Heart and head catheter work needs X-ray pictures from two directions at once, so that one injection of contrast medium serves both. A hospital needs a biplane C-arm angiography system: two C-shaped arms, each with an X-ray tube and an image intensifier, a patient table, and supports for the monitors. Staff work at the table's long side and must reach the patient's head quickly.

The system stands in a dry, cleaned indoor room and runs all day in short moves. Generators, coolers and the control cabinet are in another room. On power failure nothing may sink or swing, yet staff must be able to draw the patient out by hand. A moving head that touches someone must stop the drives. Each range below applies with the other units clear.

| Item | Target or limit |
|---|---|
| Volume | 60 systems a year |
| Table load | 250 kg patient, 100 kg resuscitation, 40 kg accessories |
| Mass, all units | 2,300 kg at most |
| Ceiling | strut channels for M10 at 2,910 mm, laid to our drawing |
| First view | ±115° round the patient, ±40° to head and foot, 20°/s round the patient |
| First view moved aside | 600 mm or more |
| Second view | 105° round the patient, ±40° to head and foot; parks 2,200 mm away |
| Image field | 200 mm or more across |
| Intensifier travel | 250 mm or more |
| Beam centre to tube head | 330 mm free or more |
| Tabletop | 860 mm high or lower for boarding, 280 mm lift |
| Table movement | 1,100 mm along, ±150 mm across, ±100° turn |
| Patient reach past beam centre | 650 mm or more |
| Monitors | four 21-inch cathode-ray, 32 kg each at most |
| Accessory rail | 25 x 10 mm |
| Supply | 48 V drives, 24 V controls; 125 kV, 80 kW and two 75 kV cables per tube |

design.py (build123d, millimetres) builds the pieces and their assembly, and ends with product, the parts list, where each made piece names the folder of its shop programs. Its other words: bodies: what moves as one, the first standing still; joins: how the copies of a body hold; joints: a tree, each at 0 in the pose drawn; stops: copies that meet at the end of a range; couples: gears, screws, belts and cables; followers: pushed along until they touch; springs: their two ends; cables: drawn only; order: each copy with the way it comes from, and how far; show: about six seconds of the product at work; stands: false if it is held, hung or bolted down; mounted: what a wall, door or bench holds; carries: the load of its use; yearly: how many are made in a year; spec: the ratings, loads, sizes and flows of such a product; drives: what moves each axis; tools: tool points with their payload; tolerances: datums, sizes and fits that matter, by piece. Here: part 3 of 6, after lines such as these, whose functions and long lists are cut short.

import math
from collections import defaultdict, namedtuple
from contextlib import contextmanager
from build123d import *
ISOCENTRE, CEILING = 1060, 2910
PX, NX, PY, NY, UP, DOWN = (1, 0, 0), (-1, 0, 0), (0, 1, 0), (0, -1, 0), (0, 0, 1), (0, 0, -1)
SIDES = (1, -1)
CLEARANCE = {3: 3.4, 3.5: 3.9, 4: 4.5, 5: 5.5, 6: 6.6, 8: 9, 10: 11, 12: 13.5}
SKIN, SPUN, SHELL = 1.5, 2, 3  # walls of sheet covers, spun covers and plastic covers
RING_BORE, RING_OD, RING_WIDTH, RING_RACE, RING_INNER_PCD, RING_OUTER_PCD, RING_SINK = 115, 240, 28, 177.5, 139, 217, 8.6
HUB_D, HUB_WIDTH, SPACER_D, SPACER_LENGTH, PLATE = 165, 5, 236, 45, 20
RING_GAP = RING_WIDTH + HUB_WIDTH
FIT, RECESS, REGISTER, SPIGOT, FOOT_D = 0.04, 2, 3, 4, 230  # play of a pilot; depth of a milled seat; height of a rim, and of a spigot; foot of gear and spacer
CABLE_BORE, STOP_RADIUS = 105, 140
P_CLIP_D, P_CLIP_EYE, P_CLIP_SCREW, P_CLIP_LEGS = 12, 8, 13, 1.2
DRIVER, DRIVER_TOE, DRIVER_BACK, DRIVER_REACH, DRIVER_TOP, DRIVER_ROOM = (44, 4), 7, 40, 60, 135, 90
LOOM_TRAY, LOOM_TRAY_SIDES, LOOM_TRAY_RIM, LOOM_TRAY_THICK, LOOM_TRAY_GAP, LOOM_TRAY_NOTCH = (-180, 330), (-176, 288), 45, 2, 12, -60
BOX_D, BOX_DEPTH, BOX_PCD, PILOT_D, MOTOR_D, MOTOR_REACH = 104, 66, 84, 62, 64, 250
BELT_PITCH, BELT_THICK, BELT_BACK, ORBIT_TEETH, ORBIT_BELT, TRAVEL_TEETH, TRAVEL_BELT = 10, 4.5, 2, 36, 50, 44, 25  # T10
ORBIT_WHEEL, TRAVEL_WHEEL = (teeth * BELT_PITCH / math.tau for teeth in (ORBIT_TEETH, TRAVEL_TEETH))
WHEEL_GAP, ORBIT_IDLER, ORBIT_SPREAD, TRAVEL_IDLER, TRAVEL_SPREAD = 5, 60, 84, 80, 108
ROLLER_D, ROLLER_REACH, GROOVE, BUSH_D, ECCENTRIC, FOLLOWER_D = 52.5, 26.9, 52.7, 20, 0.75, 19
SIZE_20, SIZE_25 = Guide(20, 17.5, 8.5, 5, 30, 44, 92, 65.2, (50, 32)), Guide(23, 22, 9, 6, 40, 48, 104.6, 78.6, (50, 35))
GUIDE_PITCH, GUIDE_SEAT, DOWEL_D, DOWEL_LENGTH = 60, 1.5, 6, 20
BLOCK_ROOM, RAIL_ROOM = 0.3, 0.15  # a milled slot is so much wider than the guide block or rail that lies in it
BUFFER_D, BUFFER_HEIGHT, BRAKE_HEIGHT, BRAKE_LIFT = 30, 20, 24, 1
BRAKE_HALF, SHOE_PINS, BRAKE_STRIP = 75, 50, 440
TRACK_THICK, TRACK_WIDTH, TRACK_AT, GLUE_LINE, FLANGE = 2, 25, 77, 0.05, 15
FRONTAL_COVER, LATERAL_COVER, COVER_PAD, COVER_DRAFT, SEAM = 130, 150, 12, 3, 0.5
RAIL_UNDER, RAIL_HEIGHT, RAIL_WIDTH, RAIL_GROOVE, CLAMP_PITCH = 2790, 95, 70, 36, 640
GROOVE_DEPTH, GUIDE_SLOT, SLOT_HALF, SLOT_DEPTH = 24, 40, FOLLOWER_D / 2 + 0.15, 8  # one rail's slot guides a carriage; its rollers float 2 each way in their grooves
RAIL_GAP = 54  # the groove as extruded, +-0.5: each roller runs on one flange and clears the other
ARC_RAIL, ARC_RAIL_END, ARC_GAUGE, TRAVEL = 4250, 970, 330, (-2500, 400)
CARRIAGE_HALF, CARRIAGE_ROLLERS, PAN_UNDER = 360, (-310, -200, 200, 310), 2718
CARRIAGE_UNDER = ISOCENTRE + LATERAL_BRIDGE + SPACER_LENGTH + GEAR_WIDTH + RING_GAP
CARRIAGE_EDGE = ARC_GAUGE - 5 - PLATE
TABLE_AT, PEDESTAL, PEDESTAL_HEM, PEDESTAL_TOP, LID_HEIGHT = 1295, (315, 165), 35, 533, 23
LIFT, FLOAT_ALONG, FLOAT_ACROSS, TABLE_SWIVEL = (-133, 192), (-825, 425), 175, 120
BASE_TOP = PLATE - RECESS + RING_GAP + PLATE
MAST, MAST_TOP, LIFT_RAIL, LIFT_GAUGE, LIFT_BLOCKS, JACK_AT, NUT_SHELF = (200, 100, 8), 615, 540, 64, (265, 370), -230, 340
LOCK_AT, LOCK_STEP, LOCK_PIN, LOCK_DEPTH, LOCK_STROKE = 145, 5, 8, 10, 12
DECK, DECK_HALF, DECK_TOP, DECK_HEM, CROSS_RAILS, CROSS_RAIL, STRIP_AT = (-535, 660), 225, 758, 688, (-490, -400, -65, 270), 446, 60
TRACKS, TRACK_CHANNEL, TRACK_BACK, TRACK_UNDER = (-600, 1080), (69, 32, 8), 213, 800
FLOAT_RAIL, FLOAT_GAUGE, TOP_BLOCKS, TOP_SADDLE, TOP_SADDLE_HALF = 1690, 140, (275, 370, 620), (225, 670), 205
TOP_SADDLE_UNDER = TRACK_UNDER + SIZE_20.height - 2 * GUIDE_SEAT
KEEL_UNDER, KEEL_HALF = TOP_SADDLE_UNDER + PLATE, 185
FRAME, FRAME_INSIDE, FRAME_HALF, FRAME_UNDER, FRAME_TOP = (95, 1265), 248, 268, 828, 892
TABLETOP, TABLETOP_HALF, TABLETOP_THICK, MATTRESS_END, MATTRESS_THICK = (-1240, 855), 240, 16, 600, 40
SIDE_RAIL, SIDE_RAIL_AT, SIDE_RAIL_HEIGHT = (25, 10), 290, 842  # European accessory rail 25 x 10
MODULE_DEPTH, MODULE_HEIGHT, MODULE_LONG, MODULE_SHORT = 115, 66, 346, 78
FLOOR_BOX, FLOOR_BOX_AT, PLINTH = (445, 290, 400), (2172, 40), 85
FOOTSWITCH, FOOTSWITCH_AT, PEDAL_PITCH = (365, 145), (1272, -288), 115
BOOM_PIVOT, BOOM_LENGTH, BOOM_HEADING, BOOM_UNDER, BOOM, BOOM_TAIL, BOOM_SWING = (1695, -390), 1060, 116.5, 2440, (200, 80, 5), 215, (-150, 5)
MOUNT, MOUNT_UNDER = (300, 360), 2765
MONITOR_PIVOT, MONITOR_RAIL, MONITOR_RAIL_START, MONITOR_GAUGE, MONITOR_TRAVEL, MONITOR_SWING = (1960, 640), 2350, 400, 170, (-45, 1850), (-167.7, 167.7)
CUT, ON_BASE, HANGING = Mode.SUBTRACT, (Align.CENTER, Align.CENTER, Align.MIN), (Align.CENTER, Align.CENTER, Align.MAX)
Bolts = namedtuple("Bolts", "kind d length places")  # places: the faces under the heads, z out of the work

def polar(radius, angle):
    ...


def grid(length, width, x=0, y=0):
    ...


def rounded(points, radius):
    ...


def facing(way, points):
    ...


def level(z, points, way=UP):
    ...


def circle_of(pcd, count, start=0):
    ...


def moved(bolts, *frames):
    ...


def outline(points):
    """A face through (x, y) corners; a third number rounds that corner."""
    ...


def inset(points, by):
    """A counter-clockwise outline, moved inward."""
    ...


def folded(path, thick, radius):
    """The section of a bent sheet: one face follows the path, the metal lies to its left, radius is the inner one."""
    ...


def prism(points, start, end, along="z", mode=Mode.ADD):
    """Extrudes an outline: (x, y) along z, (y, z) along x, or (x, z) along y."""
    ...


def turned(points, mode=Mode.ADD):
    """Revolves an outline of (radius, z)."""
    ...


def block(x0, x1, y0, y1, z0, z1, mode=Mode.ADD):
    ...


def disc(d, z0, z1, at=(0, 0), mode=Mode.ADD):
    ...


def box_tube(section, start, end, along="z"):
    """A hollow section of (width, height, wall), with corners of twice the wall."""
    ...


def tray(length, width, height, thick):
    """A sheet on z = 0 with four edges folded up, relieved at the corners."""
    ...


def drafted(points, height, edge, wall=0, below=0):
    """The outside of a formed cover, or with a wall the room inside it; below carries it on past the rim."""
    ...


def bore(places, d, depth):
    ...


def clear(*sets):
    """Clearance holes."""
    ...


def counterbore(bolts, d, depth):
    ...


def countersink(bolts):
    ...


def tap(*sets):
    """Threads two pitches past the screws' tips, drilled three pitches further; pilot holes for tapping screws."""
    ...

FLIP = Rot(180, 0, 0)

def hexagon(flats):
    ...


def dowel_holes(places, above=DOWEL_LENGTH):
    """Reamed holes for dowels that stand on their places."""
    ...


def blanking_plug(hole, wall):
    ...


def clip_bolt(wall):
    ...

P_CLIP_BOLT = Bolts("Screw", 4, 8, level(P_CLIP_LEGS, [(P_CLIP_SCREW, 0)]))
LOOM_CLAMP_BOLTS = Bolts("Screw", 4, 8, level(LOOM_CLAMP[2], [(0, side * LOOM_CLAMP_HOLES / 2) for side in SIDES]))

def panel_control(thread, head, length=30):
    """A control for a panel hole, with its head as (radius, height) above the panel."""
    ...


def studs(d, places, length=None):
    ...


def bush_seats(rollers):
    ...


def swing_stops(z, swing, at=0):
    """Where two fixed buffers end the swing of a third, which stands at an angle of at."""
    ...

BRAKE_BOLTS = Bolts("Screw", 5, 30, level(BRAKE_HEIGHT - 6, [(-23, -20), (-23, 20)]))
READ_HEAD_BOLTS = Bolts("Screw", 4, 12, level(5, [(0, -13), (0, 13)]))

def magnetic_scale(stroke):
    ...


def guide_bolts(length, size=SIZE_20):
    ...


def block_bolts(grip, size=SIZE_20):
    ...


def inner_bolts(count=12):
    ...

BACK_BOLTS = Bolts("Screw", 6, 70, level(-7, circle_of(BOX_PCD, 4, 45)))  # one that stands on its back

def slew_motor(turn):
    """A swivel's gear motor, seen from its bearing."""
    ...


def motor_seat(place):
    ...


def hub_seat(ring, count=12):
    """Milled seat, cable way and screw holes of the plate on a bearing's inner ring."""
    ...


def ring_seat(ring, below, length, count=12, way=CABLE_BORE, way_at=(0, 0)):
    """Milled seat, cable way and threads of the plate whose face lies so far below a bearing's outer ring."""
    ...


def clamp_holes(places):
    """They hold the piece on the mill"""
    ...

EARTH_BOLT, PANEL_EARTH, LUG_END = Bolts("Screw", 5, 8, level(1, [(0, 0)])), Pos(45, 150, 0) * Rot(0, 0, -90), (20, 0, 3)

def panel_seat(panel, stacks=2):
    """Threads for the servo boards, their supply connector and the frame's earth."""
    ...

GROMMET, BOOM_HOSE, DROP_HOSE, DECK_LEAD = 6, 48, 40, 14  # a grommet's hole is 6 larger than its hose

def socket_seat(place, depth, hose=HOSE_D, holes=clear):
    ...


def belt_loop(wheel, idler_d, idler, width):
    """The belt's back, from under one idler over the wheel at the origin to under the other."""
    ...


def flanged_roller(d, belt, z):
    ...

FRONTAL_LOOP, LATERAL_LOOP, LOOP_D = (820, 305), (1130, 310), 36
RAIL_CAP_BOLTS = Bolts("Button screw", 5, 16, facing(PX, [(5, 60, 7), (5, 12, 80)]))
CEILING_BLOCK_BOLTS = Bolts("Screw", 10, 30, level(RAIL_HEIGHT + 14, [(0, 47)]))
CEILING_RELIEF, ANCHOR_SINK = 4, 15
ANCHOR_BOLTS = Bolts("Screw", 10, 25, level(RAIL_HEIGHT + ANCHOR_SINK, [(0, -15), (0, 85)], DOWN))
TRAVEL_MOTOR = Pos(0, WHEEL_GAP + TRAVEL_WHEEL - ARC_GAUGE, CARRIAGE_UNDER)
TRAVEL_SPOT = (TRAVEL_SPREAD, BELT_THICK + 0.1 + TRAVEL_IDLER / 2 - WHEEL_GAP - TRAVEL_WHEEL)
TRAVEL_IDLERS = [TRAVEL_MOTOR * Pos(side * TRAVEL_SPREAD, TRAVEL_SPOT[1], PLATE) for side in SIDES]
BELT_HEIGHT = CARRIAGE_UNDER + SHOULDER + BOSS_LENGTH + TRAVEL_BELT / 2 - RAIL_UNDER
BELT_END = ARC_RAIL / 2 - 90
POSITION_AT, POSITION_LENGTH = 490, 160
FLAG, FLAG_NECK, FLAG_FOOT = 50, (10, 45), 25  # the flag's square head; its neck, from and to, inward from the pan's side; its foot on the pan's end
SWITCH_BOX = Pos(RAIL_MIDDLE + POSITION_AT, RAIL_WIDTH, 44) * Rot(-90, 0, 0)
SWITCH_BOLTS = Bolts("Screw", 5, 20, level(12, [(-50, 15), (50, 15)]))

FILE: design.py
def make_rail_cap():
    with BuildPart() as cap:
        prism(rounded(grid(RAIL_WIDTH, RAIL_HEIGHT + 2, RAIL_WIDTH / 2, RAIL_HEIGHT / 2 - 1), 2), 0, 5, "x")
        clear(RAIL_CAP_BOLTS)
    return cap.part


def make_ceiling_block():
    """Its two outer holes take M10 screws into the building's strut channel. Their heads are sunk and its inner end is relieved, so that the travel belt's idlers pass"""
    with BuildPart() as clamp:
        block(-30, 30, -30, 100, RAIL_HEIGHT, CEILING - RAIL_UNDER)
        block(-30, 30, -30, 0, RAIL_HEIGHT, RAIL_HEIGHT + CEILING_RELIEF, CUT)
        clear(CEILING_BLOCK_BOLTS, ANCHOR_BOLTS)
        counterbore(CEILING_BLOCK_BOLTS, 18, 11)
        counterbore(ANCHOR_BOLTS, 18, ANCHOR_SINK)
    return clamp.part


def make_travel_belt():
    """Its teeth face the rail. Drawn without them, and unbroken under its loop"""
    with BuildPart() as belt:
        prism(grid(BELT_THICK, TRAVEL_BELT, -BELT_THICK / 2, BELT_HEIGHT), -BELT_END, BELT_END, "x")
    return belt.part


def make_travel_belt_loop():
    with BuildPart() as loop:
        belt_loop(TRAVEL_WHEEL, TRAVEL_IDLER, TRAVEL_SPOT, TRAVEL_BELT)
        block(-200, 200, -200, BELT_THICK + 0.3 - WHEEL_GAP - TRAVEL_WHEEL, -TRAVEL_BELT, TRAVEL_BELT, CUT)
    return loop.part


def make_travel_idler():
    middle = RAIL_UNDER + BELT_HEIGHT - CARRIAGE_UNDER - PLATE
    with BuildPart() as idler:
        disc(12, -18, 0)
        prism(hexagon(27), 0, middle)
        flanged_roller(TRAVEL_IDLER, TRAVEL_BELT, middle)
    return idler.part

def make_position_switch():
    """Tells the cabinet that the arc stands at the isocentre. Its underside is flush with the rail's, and senses the carriage's flag."""
    half, under = POSITION_LENGTH / 2, SWITCH_BOX.position.Z
    with BuildPart() as switch:
        prism(rounded([(-half, -50), (half, -50), (half, under), (-half, under)], 6), 0, 110)
        clear(SWITCH_BOLTS)
        counterbore(SWITCH_BOLTS, 10.5, 98)
    return switch.part


# ---------------------------------------------------------------- ceiling carriage

SWIVEL_RING = Pos(0, 0, CARRIAGE_UNDER - RING_GAP) * Rot(0, 0, 180)
CARRIAGE_PANEL = Plane((130, 205, CARRIAGE_UNDER), NY, DOWN).location
CARRIAGE_WAYS = [(-248, 230), (230, 40)]
PAN_OUTLET = Pos(CARRIAGE_HALF + SKIN, -CARRIAGE_WAYS[0][1], PAN_UNDER + 46) * Rot(0, 90, 0)
PAN_BOLTS = Bolts("Button screw", 5, 12, facing(PX, [(CARRIAGE_HALF + SKIN, y, CARRIAGE_UNDER + PLATE / 2) for y in (-180, 0, 180)]))
LOOM_TRAY_UNDER = CARRIAGE_UNDER + PLATE + LOOM_TRAY_GAP
LOOM_TRAY_TOP = LOOM_TRAY_UNDER + LOOM_TRAY_THICK
TRAY_CLAMP = Pos(LOOM_TRAY[0] + 15, CARRIAGE_WAYS[0][1], LOOM_TRAY_TOP)
TRAY_CLAMP_BOLTS = moved(LOOM_CLAMP_BOLTS._replace(length=12), TRAY_CLAMP)
LOOM_TRAY_BOLTS = Bolts("Button screw", 4, 10, level(LOOM_TRAY_TOP, [(LOOM_TRAY_NOTCH + 10, -150), (LOOM_TRAY[1] - 10, -150), (LOOM_TRAY[1] - 10, 255)]))
LOOM_TRAY_POSTS = studs(4, level(CARRIAGE_UNDER + PLATE, [tuple(p.position)[:2] for p in LOOM_TRAY_BOLTS.places + TRAY_CLAMP_BOLTS.places]))


def make_carriage_plate():
    with BuildPart() as plate:
        block(-CARRIAGE_HALF, CARRIAGE_HALF, -CARRIAGE_EDGE, CARRIAGE_EDGE, CARRIAGE_UNDER, CARRIAGE_UNDER + PLATE)
        hub_seat(SWIVEL_RING)
        motor_seat(SWIVEL_RING * slew_motor(60))
        motor_seat(TRAVEL_MOTOR)
        bore(TRAVEL_IDLERS, 12, PLATE)
        clamp_holes(level(CARRIAGE_UNDER + PLATE, grid(630, 340)))
        for x in CARRIAGE_ROLLERS:  # room for the rollers' nuts and their spanner
            for side in SIDES:
                prism(rounded(grid(44, 70, x, side * CARRIAGE_EDGE), 8), CARRIAGE_UNDER, CARRIAGE_UNDER + PLATE, mode=CUT)
        bore(level(CARRIAGE_UNDER + PLATE, CARRIAGE_WAYS), 80, PLATE)
        panel_seat(CARRIAGE_PANEL)
        tap(moved(PAN_BOLTS, Location(), Rot(0, 0, 180)), LOOM_TRAY_POSTS)
    return plate.part


def make_loom_tray():
    """The swivel's loop slides on it. Its rims keep the loop off the travel belt and the rollers' studs, and the fixed leads pass under it"""
    (near, far), rim, r = LOOM_TRAY_SIDES, LOOM_TRAY_UNDER + LOOM_TRAY_RIM, DRIVER_ROOM
    with BuildPart() as pan:
        prism(folded([(near, rim), (near, LOOM_TRAY_UNDER), (far, LOOM_TRAY_UNDER), (far, rim)], LOOM_TRAY_THICK, 3), *LOOM_TRAY, "x")
        prism([(r, -r, r - 5), (r, r, r - 5), (LOOM_TRAY[0], r), (LOOM_TRAY[0], near), (LOOM_TRAY_NOTCH, near), (LOOM_TRAY_NOTCH, -r, 5)], LOOM_TRAY_UNDER, rim, mode=CUT)  # room for driver and motor
        clear(LOOM_TRAY_BOLTS, TRAY_CLAMP_BOLTS)
    return pan.part


def bar_rollers(spots, counters=()):
    """Their eccentric bushes set the rollers down on the rail's lower flange, and the counter rollers up against its upper one"""
    return [Pos(x, PLATE, RAIL_UNDER + RAIL_GROOVE + rise) * Rot(-90, 0, 0) for row, rise in ((spots, 0), (counters, RAIL_GAP - GROOVE)) for x in row]


def roller_bar(half, under, *rows):
    with BuildPart() as bar:
        block(-half, half, 0, PLATE, under, RAIL_UNDER + 60)
        bore(bush_seats(bar_rollers(*rows)), BUSH_D, PLATE)
    return bar.part


def make_carriage_bar():
    return roller_bar(CARRIAGE_HALF - 2, CARRIAGE_UNDER, CARRIAGE_ROLLERS)


GUIDE_ARMS, FOLLOWER = [Pos(side * 255, 0, 0) for side in SIDES], Pos(0, -ARC_GAUGE - GUIDE_SLOT, RAIL_UNDER - 5)


def make_guide_arm():
    """Reaches under the near rail, and carries a cam follower in its slot"""
    tip, top, bar = FOLLOWER.position.Y - 12, FOLLOWER.position.Z, -CARRIAGE_EDGE - PLATE
    with BuildPart() as arm:
        prism([(tip, top - 25), (bar + 40, top - 25, 15), (bar + 40, CARRIAGE_UNDER), (bar, CARRIAGE_UNDER), (bar, top, 3), (tip, top)], -PLATE / 2, PLATE / 2, "x")
        bore([FOLLOWER], 8, 25)
    return arm.part


def carriage_pan():
    """One half; its end rises between the rails."""
    x, y = CARRIAGE_HALF + SKIN, ARC_GAUGE + RAIL_WIDTH
    prism(folded([(-y, RAIL_UNDER - 5), (-y, PAN_UNDER), (y, PAN_UNDER), (y, RAIL_UNDER - 5)], SKIN, 2), SEAM, x - 4, "x")
    prism(folded([(SEAM, PAN_UNDER), (x, PAN_UNDER), (x, RAIL_UNDER + 82)], SKIN, 2), 4 - y, y - 4, "y")
    for side in SIDES:
        block(x - 5, x, side * (ARC_GAUGE - 14), side * y, RAIL_UNDER - 5, CEILING, CUT)
    disc(SPACER_D + 8, PAN_UNDER, PAN_UNDER + SKIN, mode=CUT)
    clear(PAN_BOLTS)


def make_carriage_pan():
    with BuildPart() as pan:
        carriage_pan()
    return pan.part


def make_carriage_hose_pan():
    with BuildPart() as pan:
        carriage_pan()
        socket_seat(PAN_OUTLET, SKIN)
    return pan.part


def make_switch_flag():
    """Its head stands under the position switch when the arc is at the isocentre"""
    end, side, top = -CARRIAGE_HALF - SKIN, -ARC_GAUGE - RAIL_WIDTH, RAIL_UNDER - 5
    middle, (near, far) = (POSITION_LENGTH - FLAG) / 2 - POSITION_AT, FLAG_NECK
    with BuildPart() as flag:
        prism(folded([(end, top - FLAG_FOOT), (end, top), (middle, top)], SKIN, 2), side + near, side + far, "y")
        prism(rounded(grid(FLAG, FLAG + far, middle, side + (far - FLAG) / 2), 3), top - SKIN, top)
    return flag.part


# ---------------------------------------------------------------- table; the origin lies on the floor under the pedestal

TABLE_RING = Pos(0, 0, PLATE - RECESS) * Rot(0, 0, 15)  # the mast's walls stand between its screws
SWIVEL_LOCK, LOCK_BOLTS, LOCK_PLUG = Pos(LOCK_AT, 0, BASE_TOP), Bolts("Screw", 6, 20, level(8, [(-27, 0), (27, 0)])), 70
SENSOR_LAG = 3 * LOCK_STEP  # the sensor follows the lock, so the row of holes runs on as far
SWIVEL_SENSOR, SENSOR_PLUG = Pos(*polar(LOCK_AT, -SENSOR_LAG), BASE_TOP), 20
TABLE_STOPS = swing_stops(PLATE, (-TABLE_SWIVEL - 24, TABLE_SWIVEL + 24))
TABLE_DOGS = level(BASE_TOP - PLATE, [polar(STOP_RADIUS, a) for a in (-24, 24)], DOWN)
JACK = Pos(JACK_AT, 0, BASE_TOP + BOX_DEPTH)
LID_POINTS, DECK_WAY = grid(470, 260), (415, -110)
MAST_CLIP, MAST_LOOP = Plane((45, MAST[1] / 2 - MAST[2], 400), NX, NY).location, MAST_TOP - 25  # the supply lead's clip, and the top of its loop
BOARD_STAND = 205
TABLE_PANEL = Plane((BOARD_STAND, 0, 300), NY, PX).location
LIFT_INSIDE, LIFT_WALL, LIFT_WEB, LIFT_LEGS = MAST[1] / 2 + SIZE_25.height - 2 * GUIDE_SEAT, 10, -287, 145
LIFT_UNDER = BASE_TOP + BUFFER_HEIGHT - LIFT[0]
LIFT_WEBS = [Pos(LIFT_WEB + PLATE / 2, 0, 0), Pos(LIFT_LEGS - PLATE / 2, 0, 0)]
DECK_RIB, DECK_RIB_GAP, DECK_RIB_CORNER = 30, 6, 9  # its depth; room for its weld beside a web; its corners, cut to clear the deck's bends
DECK_RIBS = [web * Pos(-side * (PLATE + DECK_RIB_GAP), 0, 0) for web, side in zip(LIFT_WEBS, SIDES)]
DECK_BOLTS = Bolts("Screw", 10, 25, level(DECK_TOP, [(0, y) for y in (-54, -18, 18, 54)]))
LOW_BUFFER = Pos(JACK_AT, -LIFT_INSIDE - LIFT_WALL / 2, BASE_TOP)
HIGH_BUFFER = Pos(MAST[0] / 2, 0, NUT_SHELF + FLANGE + LIFT[1] + BUFFER_D / 2) * Rot(0, 90, 0)
JACK_NUT_BOLTS = Bolts("Screw", 6, 25, level(NUT_SHELF + FLANGE, [(JACK_AT + x, y) for x, y in circle_of(56, 4, 45)]))
PEDESTAL_BOLTS = Bolts("Button screw", 4, 10, [p for side in SIDES for p in facing((side, 0, 0), [(side * PEDESTAL[0], y, BASE_TOP - PLATE / 2) for y in (-130, -30)])])
PEDESTAL_OUTLET = Pos(PEDESTAL[0] + SKIN, -60, 465) * Rot(0, 90, 0)
PEDESTAL_SOCKETS = facing(PX, [(PEDESTAL[0] + SKIN, -126, z) for z in (455, 498)])
CROSS_TOP = DECK_TOP + SIZE_20.height
CROSS_GUIDES = [Pos(x, 0, DECK_TOP) * Rot(0, 0, 90) for x in CROSS_RAILS]
CROSS_STOPS, CROSS_DOG = level(DECK_TOP, [(450, -FLOAT_ACROSS - BUFFER_D + 20), (520, FLOAT_ACROSS + BUFFER_D - 20)]), level(CROSS_TOP, [(450, 20), (520, -20)], DOWN)
CROSS_BRAKES = [Pos(STRIP_AT + 10 - side * 10, 0, CROSS_TOP) * Rot(0, 0, 90 - side * 90) * FLIP for side in SIDES]
CROSS_READER = Pos(190, 0, CROSS_TOP) * Rot(0, 0, 90) * FLIP
DECK_CLIP, CROSS_CLIP = Pos(DECK_WAY[0], -50, DECK_TOP), Pos(320, -50, CROSS_TOP) * FLIP
FLOAT_BRAKES = [Pos(495, side * TRACK_BACK, TOP_SADDLE_UNDER) * Rot(0, 0, side * 90) * FLIP for side in SIDES]
FRAME_TIES, FRAME_WAY, TOP_EARTH = (835, FRAME[1]), (195, 878), Plane((265, -180, TOP_SADDLE_UNDER), NX, DOWN).location
FLOAT_DOG, FLOAT_READER = (Pos(450, side * 80, TOP_SADDLE_UNDER) * FLIP for side in SIDES)
FLOAT_BUFFERS = level(TRACK_UNDER, [(FLOAT_DOG.position.X + end - side * BUFFER_D, FLOAT_DOG.position.Y) for end, side in zip(FLOAT_ALONG, SIDES)])
TABLETOP_BOLTS = Bolts("Screw", 10, 65, level(FRAME_TOP + TABLETOP_THICK - 12, [(x, side * y) for x, y in ((260, 90), (575, 90), (575, 40)) for side in SIDES]))  # under the mattress
SIDE_RAIL_POSTS = (130, 500, 870, 1235)
HANDLE_AT, HANDLE_HALF, HANDLE_HEIGHT, HANDLE_D = FRAME[1] - 35, 190, 75, 16
HANDLE_BOLTS = Bolts("Screw", 6, 16, level(FRAME_TOP - 4, [(HANDLE_AT, side * HANDLE_HALF) for side in SIDES], DOWN))
HOOP_HALF, HOOP_REACH, HOOP_D = 110, 150, 12
HOOP = Pos(TABLETOP[0] + 25, 0, FRAME_TOP - 22)
CABLE_BOX_BOLTS = Bolts("Screw", 5, 10, [p for side in SIDES for p in facing((0, side, 0), [(x, side * (DECK_HALF + 3), DECK_HEM + 15) for x in (490, 630)])])
SWIVEL_GRIP = Pos(462, -185, 632) * Rot(0, -90, 0)
GRIP_BOLT = Bolts("Screw", 8, 20, level(-3, [(0, 0)], DOWN))
CABLE_BOX_OUTLET, CABLE_BOX_INLET = Pos(560, 40, 600) * FLIP, Pos(560, -150, 600) * FLIP


def lift_guides(z, sides=SIDES):
    return [Plane((x * LIFT_GAUGE, side * (MAST[1] / 2 - GUIDE_SEAT), z), UP, (0, side, 0)).location for side in sides for x in SIDES]


def lift_block_bolts(side):
    return moved(block_bolts(LIFT_WALL - GUIDE_SEAT, SIZE_25), *[p for z in LIFT_BLOCKS for p in lift_guides(z, [side])])


def web_bolts(side):
    return Bolts("Screw", 8, 25, facing((0, side, 0), [(0, side * (LIFT_INSIDE + LIFT_WALL), z) for z in range(385, 716, 110)]))


def web_dowels(side, webs=(Location(),)):
    return [web * p for web in webs for p in facing((0, side, 0), [(0, side * (LIFT_INSIDE - DOWEL_LENGTH / 2), z) for z in (440, 660)])]


def float_guides(x):
    return [Pos(x, side * FLOAT_GAUGE, TRACK_UNDER - GUIDE_SEAT) for side in SIDES]


LIFT_RAILS = lift_guides(MAST_TOP - LIFT_RAIL / 2)
FLOAT_RAILS = float_guides((TOP_BLOCKS[0] + TOP_BLOCKS[-1] + sum(FLOAT_ALONG)) / 2)
TOP_BLOCK_BOLTS = moved(block_bolts(12), *[p for x in TOP_BLOCKS for p in float_guides(x)])


def make_table_floor_plate():
    with BuildPart() as plate:
        prism(rounded(grid(2 * PEDESTAL[0] - 10, 2 * PEDESTAL[1] - 8), 15), 0, PLATE)
        ring_seat(TABLE_RING, -RECESS, 35)
        clamp_holes(level(PLATE, grid(300, 220)))
        tap(studs(8, TABLE_STOPS, 8))
        bore(level(PLATE, [polar(LOCK_AT, a) for a in range(-TABLE_SWIVEL - SENSOR_LAG, TABLE_SWIVEL + 1, LOCK_STEP)]), LOCK_PIN + 0.2, PLATE)
        bore(level(PLATE, grid(540, 250)), CLEARANCE[12], PLATE)  # M12 floor anchors
    return plate.part


def make_pedestal_base():
    with BuildPart() as base:
        prism(rounded(grid(2 * (PEDESTAL[0] - SKIN), 2 * (PEDESTAL[1] - SKIN) - 1), 16), BASE_TOP - PLATE, BASE_TOP)
        hub_seat(TABLE_RING)
        bore([SWIVEL_LOCK], 30, PLATE)
        bore([SWIVEL_SENSOR], 12, PLATE)
        clamp_holes(level(BASE_TOP, grid(300, 220)))
        bore(moved(LOCK_BOLTS, SWIVEL_LOCK).places, 6, 8 + PLATE)
        tap(moved(BACK_BOLTS, JACK), studs(8, [*TABLE_DOGS, LOW_BUFFER], 8),
            moved(PEDESTAL_BOLTS, Location(), Rot(0, 0, 180)))
    return base.part


def make_swivel_lock():
    """A spring holds its pin in one of the floor plate's holes; the coil draws it out"""
    nose = PLATE + 2 - BASE_TOP
    with BuildPart() as lock:
        prism(rounded(grid(70, 40), 8), 0, 8)
        turned([(0, nose), (14.8, nose, 1), (14.8, 0), (19, 0), (19, LOCK_PLUG - 10, 2), (6, LOCK_PLUG - 10), (6, LOCK_PLUG), (0, LOCK_PLUG)])
        disc(LOCK_PIN + 0.06, nose, 0, mode=CUT)
        disc(16.1, 0, 30 + LOCK_STROKE, mode=CUT)
        clear(LOCK_BOLTS)
    return lock.part


def make_lock_pin():
    tip, r = PLATE - LOCK_DEPTH - BASE_TOP, LOCK_PIN / 2
    with BuildPart() as pin:
        turned([(0, tip), (r - 1, tip), (r, tip + 2), (r, 0), (8, 0), (8, 30), (0, 30)])
    return pin.part


def make_swivel_sensor():
    """Counts the lock's holes as they pass under it"""
    with BuildPart() as sensor:
        disc(12, PLATE + 1.5 - BASE_TOP, SENSOR_PLUG)
        prism(hexagon(17), 0, 5)
    return sensor.part


def make_mast():
    """The rails lie in milled slots, which set their distance and take their side load."""
    with BuildPart() as mast:
        box_tube(MAST, BASE_TOP, MAST_TOP)
        for x, y in grid(2 * LIFT_GAUGE, MAST[1]):
            prism(grid(SIZE_25.rail + RAIL_ROOM, 2 * GUIDE_SEAT, x, y), BASE_TOP, MAST_TOP, mode=CUT)
        bore(facing(PX, [(MAST[0] / 2, 0, BASE_TOP + 26)]), 40, MAST[2])
        for side in SIDES:
            clamp_holes(facing((0, side, 0), [(x, side * MAST[1] / 2, z) for x, z in grid(60, 400, 0, (BASE_TOP + MAST_TOP) / 2)]))
        bore([MAST_CLIP * Pos(P_CLIP_SCREW, 0, MAST[1] - MAST[2])], 11, MAST[2])  # a key reaches the clip's screw through it
        tap(moved(guide_bolts(LIFT_RAIL, SIZE_25), *LIFT_RAILS), studs(8, [HIGH_BUFFER], 8), moved(P_CLIP_BOLT, MAST_CLIP))
    return mast.part


def make_board_stand():
    with BuildPart() as stand:
        block(BOARD_STAND - 5, BOARD_STAND, -70, 90, BASE_TOP, 360)
        block(BOARD_STAND - 5, BOARD_STAND, 10, 50, BASE_TOP, BASE_TOP + 40, CUT)
        panel_seat(TABLE_PANEL, 1)
    return stand.part


LID_UNDER = PEDESTAL_TOP + 2
LID_WINDOW = rounded(grid(LIFT_LEGS - LIFT_WEB + 8, 2 * (LIFT_INSIDE + LIFT_WALL + 10), (LIFT_LEGS + LIFT_WEB) / 2), 8)  # passes the lift's screw heads, but no finger


def make_lid_post():
    with BuildPart() as post:
        disc(20, BASE_TOP, LID_UNDER + LID_HEIGHT - SHELL)
        tap(studs(4, level(LID_UNDER + LID_HEIGHT, [(0, 0)]), 12))
    return post.part


def pedestal_lid_form(wall=0, below=0):
    return drafted(rounded(grid(2 * PEDESTAL[0], 2 * PEDESTAL[1]), 18), LID_HEIGHT, 12, wall, below)


def make_pedestal_lid():
    with BuildPart() as lid:
        add(pedestal_lid_form())
        add(pedestal_lid_form(SHELL, 1), mode=CUT)
        prism(LID_WINDOW, 0, LID_HEIGHT, mode=CUT)
        bore(level(LID_HEIGHT, LID_POINTS), CLEARANCE[4], 6)
    return lid.part


def pedestal_cover():
    x, y = PEDESTAL
    prism(folded([(-x, -SEAM), (-x, -y), (x, -y), (x, -SEAM)], SKIN, 12), PEDESTAL_HEM, PEDESTAL_TOP)
    clear(PEDESTAL_BOLTS)


def pedestal_ways():
    socket_seat(PEDESTAL_OUTLET, 2 * SKIN)
    bore(PEDESTAL_SOCKETS, 16.2, 2 * SKIN)


def make_accessory_socket():
    return panel_control(16, [(11, 0), (11, 3), (8, 3), (8, 10, 1)], 14)


def make_pedestal_near_cover():
    with BuildPart() as cover:
        pedestal_cover()
        pedestal_ways()
    return cover.part


def make_connector_panel():
    with BuildPart() as panel:
        prism(rounded([(-150, 415), (-1, 415), (-1, PEDESTAL_TOP), (-150, PEDESTAL_TOP)], 3), PEDESTAL[0], PEDESTAL[0] + SKIN, "x")
        pedestal_ways()
    return panel.part


def make_pedestal_far_cover():
    with BuildPart() as cover:
        pedestal_cover()
        for z in range(180, 280, 20):
            prism(rounded(grid(70, 6, -90, z), 2.5), -PEDESTAL[0], 3 - PEDESTAL[0], "x", CUT)
    return cover.part


JACK_PLUG = (90, 0, 190)


def make_lift_jack():
    """Gearbox under the screw, with motor, brake and encoder standing beside it"""
    with BuildPart() as jack:
        disc(BOX_D, -BOX_DEPTH, 0)
        prism(rounded(grid(122, 76, 66), 30), -BOX_DEPTH, -10)
        for d, z0, z1 in ((72, -10, 120), (62, 120, 123), (72, 123, 155), (48, 155, 180), (22, 180, JACK_PLUG[2])):
            disc(d, z0, z1, JACK_PLUG[:2])
        disc(25.1, -50, 0, mode=CUT)
        clear(BACK_BOLTS)
        counterbore(BACK_BOLTS, 11, 7)
    return jack.part


def make_lift_screw():
    with BuildPart() as screw:
        disc(25, -50, 460)
    return screw.part


def make_lift_nut():
    with BuildPart() as nut:
        disc(72, NUT_SHELF - 14, NUT_SHELF, (JACK_AT, 0))
        disc(40, NUT_SHELF - 40, NUT_SHELF + 30, (JACK_AT, 0))
        disc(25.1, NUT_SHELF - 40, NUT_SHELF + 30, (JACK_AT, 0), CUT)
        bore(JACK_NUT_BOLTS.places, 6, 30)
    return nut.part


def lift_side(side):
    """Goes onto its four blocks from the side; they lie in milled slots, and bear on the flanks through foils."""
    inside = side * LIFT_INSIDE
    with BuildPart() as plate:
        block(LIFT_WEB, LIFT_LEGS, inside, inside + side * LIFT_WALL, LIFT_UNDER, DECK_TOP - 8)
        for x in SIDES:
            prism(grid(SIZE_25.width + BLOCK_ROOM, 2 * GUIDE_SEAT, x * LIFT_GAUGE, inside), LIFT_UNDER, DECK_TOP, mode=CUT)
        clear(lift_block_bolts(side), moved(web_bolts(side), *LIFT_WEBS))
        dowel_holes(web_dowels(side, LIFT_WEBS))
    return plate.part


def make_lift_side():
    return lift_side(1)


def make_lift_near_side():
    return lift_side(-1)


def make_lift_web(half=LIFT_INSIDE):
    """Ground to the width that the blocks give; screws and dowels hold the sides to its edges."""
    with BuildPart() as web:
        prism(grid(PLATE, 2 * half), NUT_SHELF + FLANGE, DECK_TOP - 8)
        tap(DECK_BOLTS, *map(web_bolts, SIDES))
        dowel_holes(web_dowels(1) + web_dowels(-1))
    return web.part


def make_lift_stop():
    """Meets the mast's buffer at the top of the stroke"""
    with BuildPart() as stop:
        block(MAST[0] / 2 + 4, LIFT_LEGS, 2 - LIFT_INSIDE, LIFT_INSIDE - 2, NUT_SHELF, NUT_SHELF + FLANGE)
    return stop.part


def make_nut_shelf():
    with BuildPart() as shelf:
        block(LIFT_WEB, JACK_AT + 48, 2 - LIFT_INSIDE, LIFT_INSIDE - 2, NUT_SHELF, NUT_SHELF + FLANGE)
        disc(41, NUT_SHELF, NUT_SHELF + FLANGE, (JACK_AT, 0), CUT)
        clear(JACK_NUT_BOLTS)
    return shelf.part


def make_lift_deck():
    with BuildPart() as deck:
        prism(folded([(DECK_HALF, DECK_HEM), (DECK_HALF, DECK_TOP), (-DECK_HALF, DECK_TOP), (-DECK_HALF, DECK_HEM)], 8, 12), *DECK, "x")
        prism([(DECK[0], DECK_HEM), (DECK[0] + 35, DECK_HEM), (DECK[0], DECK_TOP - 24)], -DECK_HALF, DECK_HALF, "y", CUT)
        disc(DECK_LEAD + GROMMET, DECK_TOP - 8, DECK_TOP, DECK_WAY, CUT)
        clear(moved(DECK_BOLTS, *LIFT_WEBS), moved(clip_bolt(8), DECK_CLIP))
        tap(moved(guide_bolts(CROSS_RAIL), *CROSS_GUIDES), studs(8, CROSS_STOPS, 8), CABLE_BOX_BOLTS)
    return deck.part


def make_deck_rib():
    """Lies under the deck from flange to flange, beside a web, and keeps the cross rails from warping under their blocks"""
    y, top = DECK_HALF - 8, DECK_TOP - 8
    edge = [(y, top - DECK_RIB), (y, top - DECK_RIB_CORNER), (y - DECK_RIB_CORNER, top)]
    with BuildPart() as rib:
        prism(edge + [(-y, z) for y, z in edge[::-1]], -PLATE / 2, PLATE / 2, "x")
    return rib.part


def make_brake_strip():
    with BuildPart() as strip:
        block(STRIP_AT, STRIP_AT + 20, -BRAKE_STRIP / 2, BRAKE_STRIP / 2, DECK_TOP, DECK_TOP + 20)
    return strip.part


def make_cable_box():
    y = DECK_HALF + 3
    with BuildPart() as box:
        prism(folded([(-y, DECK_HEM + 30), (-y, 600), (y, 600), (y, DECK_HEM + 30)], 3, 4), 471, DECK[1], "x")
        prism(folded([(462, DECK_HEM - 2), (462, 600), (520, 600)], 3, 4), 10 - y, y - 10, "y")
        socket_seat(CABLE_BOX_OUTLET, 3)
        bore([CABLE_BOX_INLET], LOOP_D + GROMMET, 3)
        clear(CABLE_BOX_BOLTS, moved(GRIP_BOLT, SWIVEL_GRIP))
    return box.part


GRIP = [(0, 0), (15, 0), (16, 1), (16, 126), (12, 130), (0, 130)]


def make_swivel_grip():
    with BuildPart() as grip:
        turned(GRIP)
        tap(GRIP_BOLT)
    return grip.part


def make_cross_plate():
    with BuildPart() as plate:
        prism(rounded(grid(TRACKS[1] - TRACKS[0] + 30, 2 * (TRACK_BACK + TRACK_CHANNEL[1]), sum(TRACKS) / 2), 10), CROSS_TOP, TRACK_UNDER)
        for side in SIDES:
            prism(grid(SIZE_20.rail + RAIL_ROOM, 2 * GUIDE_SEAT, side * FLOAT_GAUGE, TRACK_UNDER), TRACKS[0] - 15, TRACKS[1] + 15, "x", CUT)
        clear(moved(block_bolts(12), *CROSS_GUIDES), moved(clip_bolt(12), CROSS_CLIP))
        tap(studs(8, CROSS_DOG + FLOAT_BUFFERS, 12), moved(BRAKE_BOLTS, *CROSS_BRAKES), moved(guide_bolts(FLOAT_RAIL)._replace(length=20), *FLOAT_RAILS),
            moved(READ_HEAD_BOLTS._replace(length=20), CROSS_READER))
    return plate.part


def make_cross_scale():
    return magnetic_scale(2 * FLOAT_ACROSS)


def make_float_scale():
    return magnetic_scale(FLOAT_ALONG[1] - FLOAT_ALONG[0])


def make_float_track():
    """Stiffens the cross plate and hides the rails; the float's brakes cling to its back."""
    high, wide, wall = TRACK_CHANNEL
    with BuildPart() as track:
        block(*TRACKS, TRACK_BACK, TRACK_BACK + wide, TRACK_UNDER, TRACK_UNDER + high)
        block(*TRACKS, TRACK_BACK + wall, TRACK_BACK + wide, TRACK_UNDER + wall, TRACK_UNDER + high - wall, CUT)
    return track.part


def make_top_saddle():
    """Takes the patient's weight from the tabletop's keel straight to six blocks, 4.4 kN each at most"""
    with BuildPart() as saddle:
        block(*TOP_SADDLE, -TOP_SADDLE_HALF, TOP_SADDLE_HALF, TOP_SADDLE_UNDER, KEEL_UNDER)
        for side in SIDES:
            prism(grid(SIZE_20.width + BLOCK_ROOM, 2 * GUIDE_SEAT, side * FLOAT_GAUGE, TOP_SADDLE_UNDER), *TOP_SADDLE, "x", CUT)
        clear(TOP_BLOCK_BOLTS)
        counterbore(TOP_BLOCK_BOLTS, 9.5, PLATE)
        tap(TABLETOP_BOLTS._replace(length=70), moved(BRAKE_BOLTS, *FLOAT_BRAKES), studs(8, [FLOAT_DOG], 8), moved(READ_HEAD_BOLTS, FLOAT_READER), moved(EARTH_BOLT, TOP_EARTH))
    return saddle.part


def make_saddle_web():
    """Carries the frame on the saddle"""
    with BuildPart() as web:
        block(TOP_SADDLE[0], FRAME_TIES[0] - 10, -4, 4, KEEL_UNDER, FRAME_TOP - 4)
    return web.part


def make_frame_bar():
    """The +y bar; its holes go right through, so that it serves on the other side too."""
    with BuildPart() as bar:
        block(*FRAME, FRAME_INSIDE, FRAME_HALF, FRAME_UNDER, FRAME_TOP - 4)
        block(FRAME_WAY[0] - 10, FRAME_WAY[0] + 10, FRAME_INSIDE, FRAME_HALF, FRAME_WAY[1] - 5, FRAME_TOP, CUT)  # for the brakes' lead
        bore(facing(PY, [(x, FRAME_HALF, SIDE_RAIL_HEIGHT) for x in SIDE_RAIL_POSTS]), 6, PLATE)
    return bar.part


def make_frame_end():
    """One closes the frame and takes the end rail; another lies under the tabletop's tail."""
    with BuildPart() as bar:
        block(FRAME[1] - 10, FRAME[1], -FRAME_INSIDE, FRAME_INSIDE, FRAME_TOP - 64, FRAME_TOP - 4)
        for side in SIDES:  # the tracks pass here
            block(FRAME[1] - 10, FRAME[1], side * (TRACK_BACK - 6), side * FRAME_INSIDE, 0, TRACK_UNDER + TRACK_CHANNEL[0] + 2, CUT)
        tap(END_RAIL_BOLTS)
    return bar.part


def make_frame_plate():
    with BuildPart() as plate:
        prism(rounded(grid(FRAME[1] - FRAME[0], 2 * FRAME_HALF, sum(FRAME) / 2), 3), FRAME_TOP - 4, FRAME_TOP)
        prism(rounded(grid(2 * (TOP_SADDLE[1] + 45), 2 * KEEL_HALF + 6), 3), FRAME_TOP - 4, FRAME_TOP, mode=CUT)  # the tabletop's keel lies here
        clear(HANDLE_BOLTS)
    return plate.part


HOOP_BOLTS = Bolts("Screw", 5, 20, level(-8, grid(36, 160, 15), DOWN))


def make_tabletop():
    """A keel, deepest where the moment is greatest, runs unbroken onto the saddle; the edges stay 11 over the tracks."""
    x0, x1 = TABLETOP
    face, neck = FRAME_TOP + TABLETOP_THICK, FRAME_TOP - 22
    with BuildPart() as top:
        prism([(x0, face), (x0, neck), (x0 + 340, neck), (-100, KEEL_UNDER), (TOP_SADDLE[1], KEEL_UNDER), (TOP_SADDLE[1] + 40, FRAME_TOP), (TOP_SADDLE[1] + 40, face)], -KEEL_HALF, KEEL_HALF, "y")
        prism([(15 - KEEL_HALF, KEEL_UNDER, 10), (KEEL_HALF - 15, KEEL_UNDER, 10), (KEEL_HALF, face), (-KEEL_HALF, face)], x0, x1, "x", Mode.INTERSECT)
        prism([(x0, face), (x0, FRAME_TOP - 12), (FRAME[0] - 65, FRAME_TOP - 12), (FRAME[0] - 5, FRAME_TOP), (x1, FRAME_TOP), (x1, face)], -TABLETOP_HALF, TABLETOP_HALF, "y")
        prism([(x0, -135, 40), (x0 + 250, -135, 60), (x0 + 340, -TABLETOP_HALF, 60), (x1, -TABLETOP_HALF, 10), (x1, TABLETOP_HALF, 10), (x0 + 340, TABLETOP_HALF, 60), (x0 + 250, 135, 60), (x0, 135, 40)],
              KEEL_UNDER, face, mode=Mode.INTERSECT)
        clear(TABLETOP_BOLTS)
        counterbore(TABLETOP_BOLTS, 18, 12)
        tap(moved(HOOP_BOLTS, HOOP))
    return top.part


def make_foot_sheet():
    """Covers the tabletop where the mattress leaves it bare."""
    with BuildPart() as sheet:
        prism(rounded([(MATTRESS_END + 2, -TABLETOP_HALF), (TABLETOP[1], -TABLETOP_HALF), (TABLETOP[1], TABLETOP_HALF), (MATTRESS_END + 2, TABLETOP_HALF)], 10), 0, SKIN)
    return sheet.part


def make_mattress():
    x0, y = TABLETOP[0], TABLETOP_HALF - 5
    with BuildPart() as mattress:
        prism(rounded([(x0, -150), (x0 + 220, -150), (x0 + 320, -y), (MATTRESS_END, -y), (MATTRESS_END, y), (x0 + 320, y), (x0 + 220, 150), (x0, 150)], 50), 0, MATTRESS_THICK)
        fillet(mattress.edges().group_by(Axis.Z)[-1], 22)
    return mattress.part


PILLOW = [(-290, 175, 205, 215), (-250, 115, 245, 245), (-150, 20, 250, 255), (-30, -25, 215, 255), (90, -25, 150, 250), (180, -5, 80, 240), (215, 15, 40, 215)]  # x, under, top, half width


def make_pillow():
    with BuildPart() as pillow:
        loft([Plane.YZ.offset(x) * outline(rounded(grid(2 * half, top - under, 0, (top + under) / 2), 0.46 * (top - under))) for x, under, top, half in PILLOW])
        block(-400, 400, -400, 400, -100, 0, CUT)
    return pillow.part


def bent(points, radius, d, wall=0):
    """Round bar or tube along a line of corners."""
    with BuildPart() as bar:
        with BuildLine() as line:
            FilletPolyline(*points, radius=radius)
        with BuildSketch(Plane(points[0], z_dir=Vector(points[1]) - Vector(points[0]))):
            Circle(d / 2)
            if wall:
                Circle(d / 2 - wall, mode=CUT)
        sweep(path=line.wire())
    return bar.part


FOOT_HANDLE = ([(HANDLE_AT, y * HANDLE_HALF, FRAME_TOP + z * HANDLE_HEIGHT) for y, z in ((-1, 0), (-1, 1), (1, 1), (1, 0))], 26, HANDLE_D)
HEAD_HOOP = ([(x, y * HOOP_HALF, z - HOOP_D / 2) for x, y, z in ((45, -1, 0), (-HOOP_REACH, -1, 0), (-HOOP_REACH, -1, 130), (-HOOP_REACH, 1, 130), (-HOOP_REACH, 1, 0), (45, 1, 0))], 45, HOOP_D)

def make_foot_handle():
    with BuildPart() as handle:
        add(bent(*FOOT_HANDLE))
        tap(HANDLE_BOLTS)
    return handle.part


def make_head_hoop():
    return bent(*HEAD_HOOP)


def make_hoop_plate():
    """The hoop's legs are welded to its ends"""
    with BuildPart() as plate:
        prism(grid(60, 2 * HOOP_HALF - HOOP_D, 15), -8, 0)
        clear(HOOP_BOLTS)
    return plate.part


SIDE_RAIL_BOLTS = Bolts("Sunk screw", 6, 45, facing(PY, [(x, SIDE_RAIL_AT + SIDE_RAIL[1] / 2, SIDE_RAIL_HEIGHT) for x in SIDE_RAIL_POSTS]))
RAIL_SPACER = SIDE_RAIL_AT - SIDE_RAIL[1] / 2 - FRAME_HALF
END_RAIL_BOLTS = Bolts("Sunk screw", 6, 45, facing(PX, [(FRAME[1] + RAIL_SPACER + SIDE_RAIL[1], side * 180, SIDE_RAIL_HEIGHT) for side in SIDES]))


def make_accessory_rail():
    with BuildPart() as rail:
        prism(grid(*SIDE_RAIL[::-1], SIDE_RAIL_AT, SIDE_RAIL_HEIGHT), FRAME[0] - 20, FRAME[1], "x")
        countersink(SIDE_RAIL_BOLTS)
    return rail.part


def make_end_rail():
    with BuildPart() as rail:
        prism(grid(*SIDE_RAIL[::-1], FRAME[1] + RAIL_SPACER + SIDE_RAIL[1] / 2, SIDE_RAIL_HEIGHT), 8 - TRACK_BACK, TRACK_BACK - 8, "y")  # it passes between the tracks
        countersink(END_RAIL_BOLTS)
    return rail.part


def make_rail_spacer():
    with BuildPart() as spacer:
        disc(13, 0, RAIL_SPACER)
        disc(CLEARANCE[6], 0, RAIL_SPACER, mode=CUT)
    return spacer.part


# ---------------------------------------------------------------- controls; the origin lies in the middle of the near accessory rail

MODULE_BACK, MODULE_TOP = -18, 14
MODULE_FRONT, MODULE_UNDER = MODULE_BACK - MODULE_DEPTH, MODULE_TOP - MODULE_HEIGHT
MODULE_MIDDLE = MODULE_BACK - MODULE_DEPTH / 2
RAIL_CLAMP = [(MODULE_BACK, -24), (10, -24), (10, -8), (5.3, -8), (5.3, -13), (-5.3, -13), (-5.3, 12.5), (5.3, 12.5), (5.3, 8), (10, 8), (10, 20), (MODULE_BACK, 20)]
RAIL_CLAMP_LENGTH = 60
RAIL_CLAMP_BOLTS = Bolts("Screw", 5, 16, facing(NY, [(side * 18, MODULE_BACK - 4, -6) for side in SIDES]))
MODULE_BACK_BOLTS = Bolts("Button screw", 5, 16, [p * Pos(0, 0, 4) for p in RAIL_CLAMP_BOLTS.places])
MODULE_GLAND = Pos(-12, -80, MODULE_UNDER - SKIN) * FLIP
THUMB_SCREW = Pos(0, 0, -SIDE_RAIL[0] / 2) * FLIP
STAND_STICKS, SMALL_STICKS, STAND_STOP = [(-115, -62), (130, -62)], [(15, -55), (60, -55)], -50
KEYPAD, KEYPAD_AT, COLLIMATOR_STICK = (200, 80), (-50, MODULE_MIDDLE), (130, -65)


def make_rail_clamp():
    with BuildPart() as clamp:
        prism(RAIL_CLAMP, -RAIL_CLAMP_LENGTH / 2, RAIL_CLAMP_LENGTH / 2, "x")
        bore(level(-24, [(0, 0)], DOWN), 6, 12)
        bore(RAIL_CLAMP_BOLTS.places, 5, 18)
    return clamp.part


def make_arm_board():
    with BuildPart() as board:
        prism(folded([(50, 103), (MODULE_BACK - 4, 103), (MODULE_BACK - 4, -24)], 4, 6), -200, 200, "x")
        for side in SIDES:
            prism([(side * 55, -24), (side * 200, -24), (side * 200, 70), (side * 55, 70, 20)], MODULE_BACK - 4, MODULE_BACK, "y", CUT)
        clear(RAIL_CLAMP_BOLTS)
    return board.part


def make_thumb_screw():
    """Its tip lies on z = 0."""
    with BuildPart() as screw:
        turned([(0, 0), (2.4, 0), (3, 0.6), (3, 16), (6, 16), (6, 26), (12, 26), (12, 31), (0, 31)])
    return screw.part


def module_bolts(length):
    return Bolts("Tapping screw", 3.5, 9.5, level(MODULE_UNDER - SKIN, grid(length - 16, MODULE_DEPTH - 16, 0, MODULE_MIDDLE)[::2], DOWN))


def stop_place(x):
    return Pos(x, MODULE_FRONT, MODULE_TOP - 32) * Rot(90, 0, 0)


def module_shell(length):
    plan = rounded(grid(length, MODULE_DEPTH, 0, MODULE_MIDDLE), 6)
    prism(plan, MODULE_UNDER, MODULE_TOP - 3)
    extrude(Plane.XY.offset(MODULE_TOP - 3) * outline(plan), 3, taper=45)
    prism(inset(plan, 4), MODULE_UNDER, MODULE_TOP - 4, mode=CUT)
    for place in module_bolts(length).places:
        disc(11, MODULE_UNDER, MODULE_TOP - 4, tuple(place.position)[:2])
    block(3 - length / 2, length / 2 - 3, MODULE_BACK - 8, MODULE_BACK - 3, MODULE_UNDER, MODULE_TOP - 4)
    extrude(Plane.XY.offset(MODULE_TOP - 10) * (outline(inset(plan, -1)) - outline(inset(plan, 0.8))), 1, mode=CUT)  # the seam under the top
    tap(module_bolts(length))
    clear(MODULE_BACK_BOLTS)


def make_table_module():
    with BuildPart() as module:
        module_shell(MODULE_SHORT)
        bore([Pos(0, -55, MODULE_TOP), stop_place(0)], 22.3, 5)
    return module.part


def make_stand_module():
    with BuildPart() as module:
        module_shell(MODULE_LONG)
        bore([*level(MODULE_TOP, STAND_STICKS), stop_place(STAND_STOP)], 22.3, 5)
        bore(level(MODULE_TOP, SMALL_STICKS), 16.2, 5)
    return module.part


def make_collimator_module():
    with BuildPart() as module:
        module_shell(MODULE_LONG)
        bore(level(MODULE_TOP, [COLLIMATOR_STICK]), 22.3, 5)
        prism(rounded(grid(30, 6, *KEYPAD_AT), 2), MODULE_TOP - 5, MODULE_TOP, mode=CUT)
    return module.part


def module_lid(length):
    with BuildPart() as lid:
        prism(rounded(grid(length, MODULE_DEPTH, 0, MODULE_MIDDLE), 6), MODULE_UNDER - SKIN, MODULE_UNDER)
        bore([MODULE_GLAND], 16.2, SKIN)
        clear(module_bolts(length))
    return lid.part


def make_long_module_lid():
    return module_lid(MODULE_LONG)


def make_short_module_lid():
    return module_lid(MODULE_SHORT)


def make_joystick():
    return panel_control(22, [(30, 0), (30, 8, 3), (12, 14), (12, 20), (17, 20), (17, 90, 4)])


def make_small_joystick():
    return panel_control(16, [(14, 0), (14, 4), (4, 10), (4, 16), (7, 16), (7, 42, 3)])


def make_mushroom_grip():
    return panel_control(22, [(22, 0), (22, 30, 4), (14, 36), (14, 100), (28, 104), (28, 122, 12)])


def make_stop_button():
    return panel_control(22, [(18, 0), (18, 4), (10, 4), (10, 10), (16, 10), (16, 22, 8)])


def make_keypad():
    with BuildPart() as pad:
        prism(rounded(grid(*KEYPAD), 4), 0, 1.5)
        with GridLocations(32, 24, 6, 3):
            Box(24, 16, 2, align=ON_BASE)
    return pad.part


PEDALS = [Pos(k * PEDAL_PITCH, -8, 4) for k in (-1, 0, 1)]
FOOTSWITCH_GLAND = Pos(FOOTSWITCH[0] / 2, 42, 30) * Rot(0, 90, 0)
PEDAL_BOLTS = Bolts("Screw", 4, 8, level(4, [(-25, 52), (25, 52)]))
FOOTSWITCH_HOOP = ([(x, FOOTSWITCH[1] / 2 + 6, z) for x, z in ((-168, 12), (-168, 65), (-125, 135), (125, 135), (168, 65), (168, 12))], 20, 12)


def make_footswitch_tray():
    length, width = FOOTSWITCH
    with BuildPart() as pan:
        tray(length, width, 52, 4)
        prism([(-width / 2, 24), (12 - width / 2, 24), (width / 2 - 20, 52), (-width / 2, 52)], -length, length, "x", CUT)
        bore([FOOTSWITCH_GLAND], 16.2, 4)
        tap(moved(PEDAL_BOLTS, *PEDALS))
    return pan.part


def make_footswitch_hoop():
    return bent(*FOOTSWITCH_HOOP)


def make_pedal():
    with BuildPart() as pedal:
        prism([(-50, 0), (60, 0), (60, 4), (44, 4), (44, 38, 5), (-50, 22, 5)], -40, 40, "x")
        clear(PEDAL_BOLTS)
    return pedal.part


# ---------------------------------------------------------------- floor box

GAS_OUTLETS = [Pos(18 + k * 128, -FLOOR_BOX[1] / 2, 308) * Rot(90, 0, 0) for k in (-1, 0, 1)]
POWER_OUTLETS = [Plane((FLOOR_BOX[0] / 2, 10, z), PY, PX).location for z in (168, 318)]
OUTLET_BOLTS = Bolts("Tapping screw", 3.5, 9.5, level(3, [(0, -52), (0, 52)]))
BOX_BACK_BOLTS = Bolts("Tapping screw", 3.5, 9.5, facing(PY, [(x, FLOOR_BOX[1] / 2 + SKIN, z) for x, z in grid(FLOOR_BOX[0] - 44, 240, 0, 240)]))
BOX_EARTH = Plane((SKIN - FLOOR_BOX[0] / 2, 80, 200), DOWN, PX).location
BOX_INLET = Pos(-FLOOR_BOX[0] / 2, 0, 145) * Rot(0, -90, 0)
BOX_PLUG, KNOCK_OUT = 56, Pos(35, -FLOOR_BOX[1] / 2, 118) * Rot(90, 0, 0)
PARTITION, GAS_RISERS = -40, [(place.position.X, -55) for place in GAS_OUTLETS]


def make_box_shell():
    x, y = FLOOR_BOX[0] / 2, FLOOR_BOX[1] / 2
    with BuildPart() as shell:
        prism(folded([(32 - x, y), (-x, y), (-x, -y), (x, -y), (x, y), (x - 32, y)], SKIN, 6), 2, FLOOR_BOX[2] - 2)
        with Locations(*GAS_OUTLETS, *POWER_OUTLETS):
            Box(82, 82, 6, mode=CUT)
        tap(moved(OUTLET_BOLTS, *GAS_OUTLETS, *POWER_OUTLETS), BOX_BACK_BOLTS)
        clear(moved(EARTH_BOLT, BOX_EARTH))
        bore([BOX_INLET], 16.2, SKIN)
        bore([KNOCK_OUT], BOX_PLUG, SKIN)
        for z in (100, 114, 128, 352, 366, 380):  # a leak of gas leaves by these
            prism(rounded(grid(70, 6, -92, z), 2.5), -x, SKIN - x, "x", CUT)
    return shell.part


def make_box_plug():
    return blanking_plug(BOX_PLUG, SKIN)


def make_box_partition():
    """Keeps the gas outlets and their hoses apart from the sockets and their wires"""
    with BuildPart() as wall:
        block(SKIN - FLOOR_BOX[0] / 2, FLOOR_BOX[0] / 2 - SKIN, PARTITION, PARTITION + SKIN, 2, FLOOR_BOX[2] - 2)
    return wall.part


def make_box_plinth():
    with BuildPart() as plinth:
        tray(FLOOR_BOX[0] + 12, FLOOR_BOX[1] + 12, PLINTH, 2)
        disc(150, 0, 2, (0, 45), CUT)
        bore(level(2, GAS_RISERS), 22, 2)
        bore(level(2, grid(340, 190)), CLEARANCE[8], 2)
    return plinth.part


def make_box_lid():
    with BuildPart() as lid:
        prism(rounded(grid(FLOOR_BOX[0] + 4, FLOOR_BOX[1] + 4), 9), FLOOR_BOX[2] - 2, FLOOR_BOX[2])
    return lid.part


def make_box_back():
    with BuildPart() as back:
        block(8 - FLOOR_BOX[0] / 2, FLOOR_BOX[0] / 2 - 8, FLOOR_BOX[1] / 2, FLOOR_BOX[1] / 2 + SKIN, PLINTH + 1, FLOOR_BOX[2] - 3)
        clear(BOX_BACK_BOLTS)
    return back.part


def outlet_plate():
    prism(rounded(grid(112, 122), 4), 0, 3)
    block(-40, 40, -40, 40, -45, 0)
    clear(OUTLET_BOLTS)


def make_gas_outlet():
    with BuildPart() as outlet:
        outlet_plate()
        turned([(7, 3), (29, 3), (27, 11), (13, 11), (13, 18), (7, 18)])
    return outlet.part


def make_power_outlet():
    with BuildPart() as outlet:
        outlet_plate()
        for x, y in grid(46, 42):
            disc(34, 3, 6, (x, y))
            for side in SIDES:
                block(x + side * 5.5, x + side * 7.5, y - 4, y + 4, -6, 6, CUT)
    return outlet.part


# ---------------------------------------------------------------- X-ray monitors' boom; the origin lies under its pivot, x along it

HUNG_RING = Pos(0, 0, MOUNT_UNDER + RECESS) * FLIP
HEAD_TOP = MOUNT_UNDER + RECESS - RING_GAP
HEAD_UNDER = HEAD_TOP - PLATE
HEAD_DOG = level(HEAD_TOP, [polar(STOP_RADIUS, 0)])
HEAD_DRAG = Pos(-(RING_RACE / 2 + 6.5), 0, HEAD_TOP + HUB_WIDTH) * FLIP
MOUNT_BOLTS = Bolts("Button screw", 5, 12, facing(NY, [(x, -MOUNT[1] / 2 - SKIN, MOUNT_UNDER + PLATE / 2) for x in (-25, 25)]))
BOOM_OUTLET, BOOM_DROP = Pos(58 - BOOM_TAIL, 0, BOOM[1] / 2), Pos(BOOM_LENGTH - 130, 0, -BOOM[1] / 2) * FLIP
BOOM_END = BOOM_LENGTH + 90
BOOM_PLUG, DRIVER_WAYS = 18, level(-BOOM[1] / 2, [tuple(p.position)[:2] for p in moved(inner_bolts(6), HUNG_RING).places], DOWN)  # a straight driver reaches the bearing's screws through them
PULL_HOLE, HOSE_PLATE_BOLTS = Pos(640, 0, -BOOM[1] / 2) * FLIP, Bolts("Button screw", 4, 10, level(2, [(0, -38), (0, 38)]))
BOOM_TOP, NECK_UNDER, SPINDLE_D, SPINDLE_BOSS, COLUMN_BUSH, COLUMN_SWING = BOOM_UNDER + BOOM[1], 2292, 40, (60, 42), (44, 26), (-90, 90)
BOSS_UNDER, BOSS_TOP, COLLAR, FINGER = NECK_UNDER + 1, BOOM_TOP + 3, 12, (90, 20)
COLLAR_UNDER, COLUMN_HEAD = BOSS_TOP + 2, NECK_UNDER - 2 - COLLAR
COLLAR_BOLTS, COLUMN_DRAG = Bolts("Screw", 8, 30, level(COLLAR_UNDER + COLLAR, circle_of(22, 3))), Pos(-48, 0, BOOM_TOP)
FINGER_TOUCH = math.degrees(math.asin((BUFFER_D + FINGER[1]) / 2 / 75))
COLUMN_STOPS = [Pos(BOOM_LENGTH, 0, BOOM[1] / 2) * Pos(*polar(-75, end - side * FINGER_TOUCH)) for end, side in zip(COLUMN_SWING, SIDES)]


def hung_stops(swing, at):
    """One buffer serves both ends of a nearly full turn."""
    return [p * FLIP for p in swing_stops(MOUNT_UNDER, swing, at)][:1 if swing is MONITOR_SWING else 2]


def make_mount_plate():
    with BuildPart() as plate:
        prism(rounded(grid(MOUNT[0] + 10, MOUNT[1]), 8), MOUNT_UNDER, MOUNT_UNDER + PLATE)
        ring_seat(HUNG_RING, -RECESS, 35, 6)
        clamp_holes(level(MOUNT_UNDER + PLATE, grid(250, 290)))
        tap(studs(8, hung_stops(BOOM_SWING, BOOM_HEADING), 8), moved(MOUNT_BOLTS, Location(), Rot(0, 0, 180)))
    return plate.part


def make_mount_leg():
    """Its top flange takes two M10 screws into the building's strut channel"""
    y = MOUNT[1] / 2 - 15
    with BuildPart() as leg:
        prism(folded([(y, MOUNT_UNDER + PLATE), (y, CEILING), (y - 90, CEILING)], 8, 12), -130, 130, "x")
        bore(level(CEILING, [(-90, y - 62), (90, y - 62)]), CLEARANCE[10], 8)
    return leg.part


def make_mount_cover():
    x, y = MOUNT[0] / 2 + 7, MOUNT[1] / 2 + SKIN
    with BuildPart() as cover:
        prism(folded([(-x, -SEAM), (-x, -y), (x, -y), (x, -SEAM)], SKIN, 3), HEAD_TOP + 22, CEILING - 1)
        clear(MOUNT_BOLTS)
    return cover.part
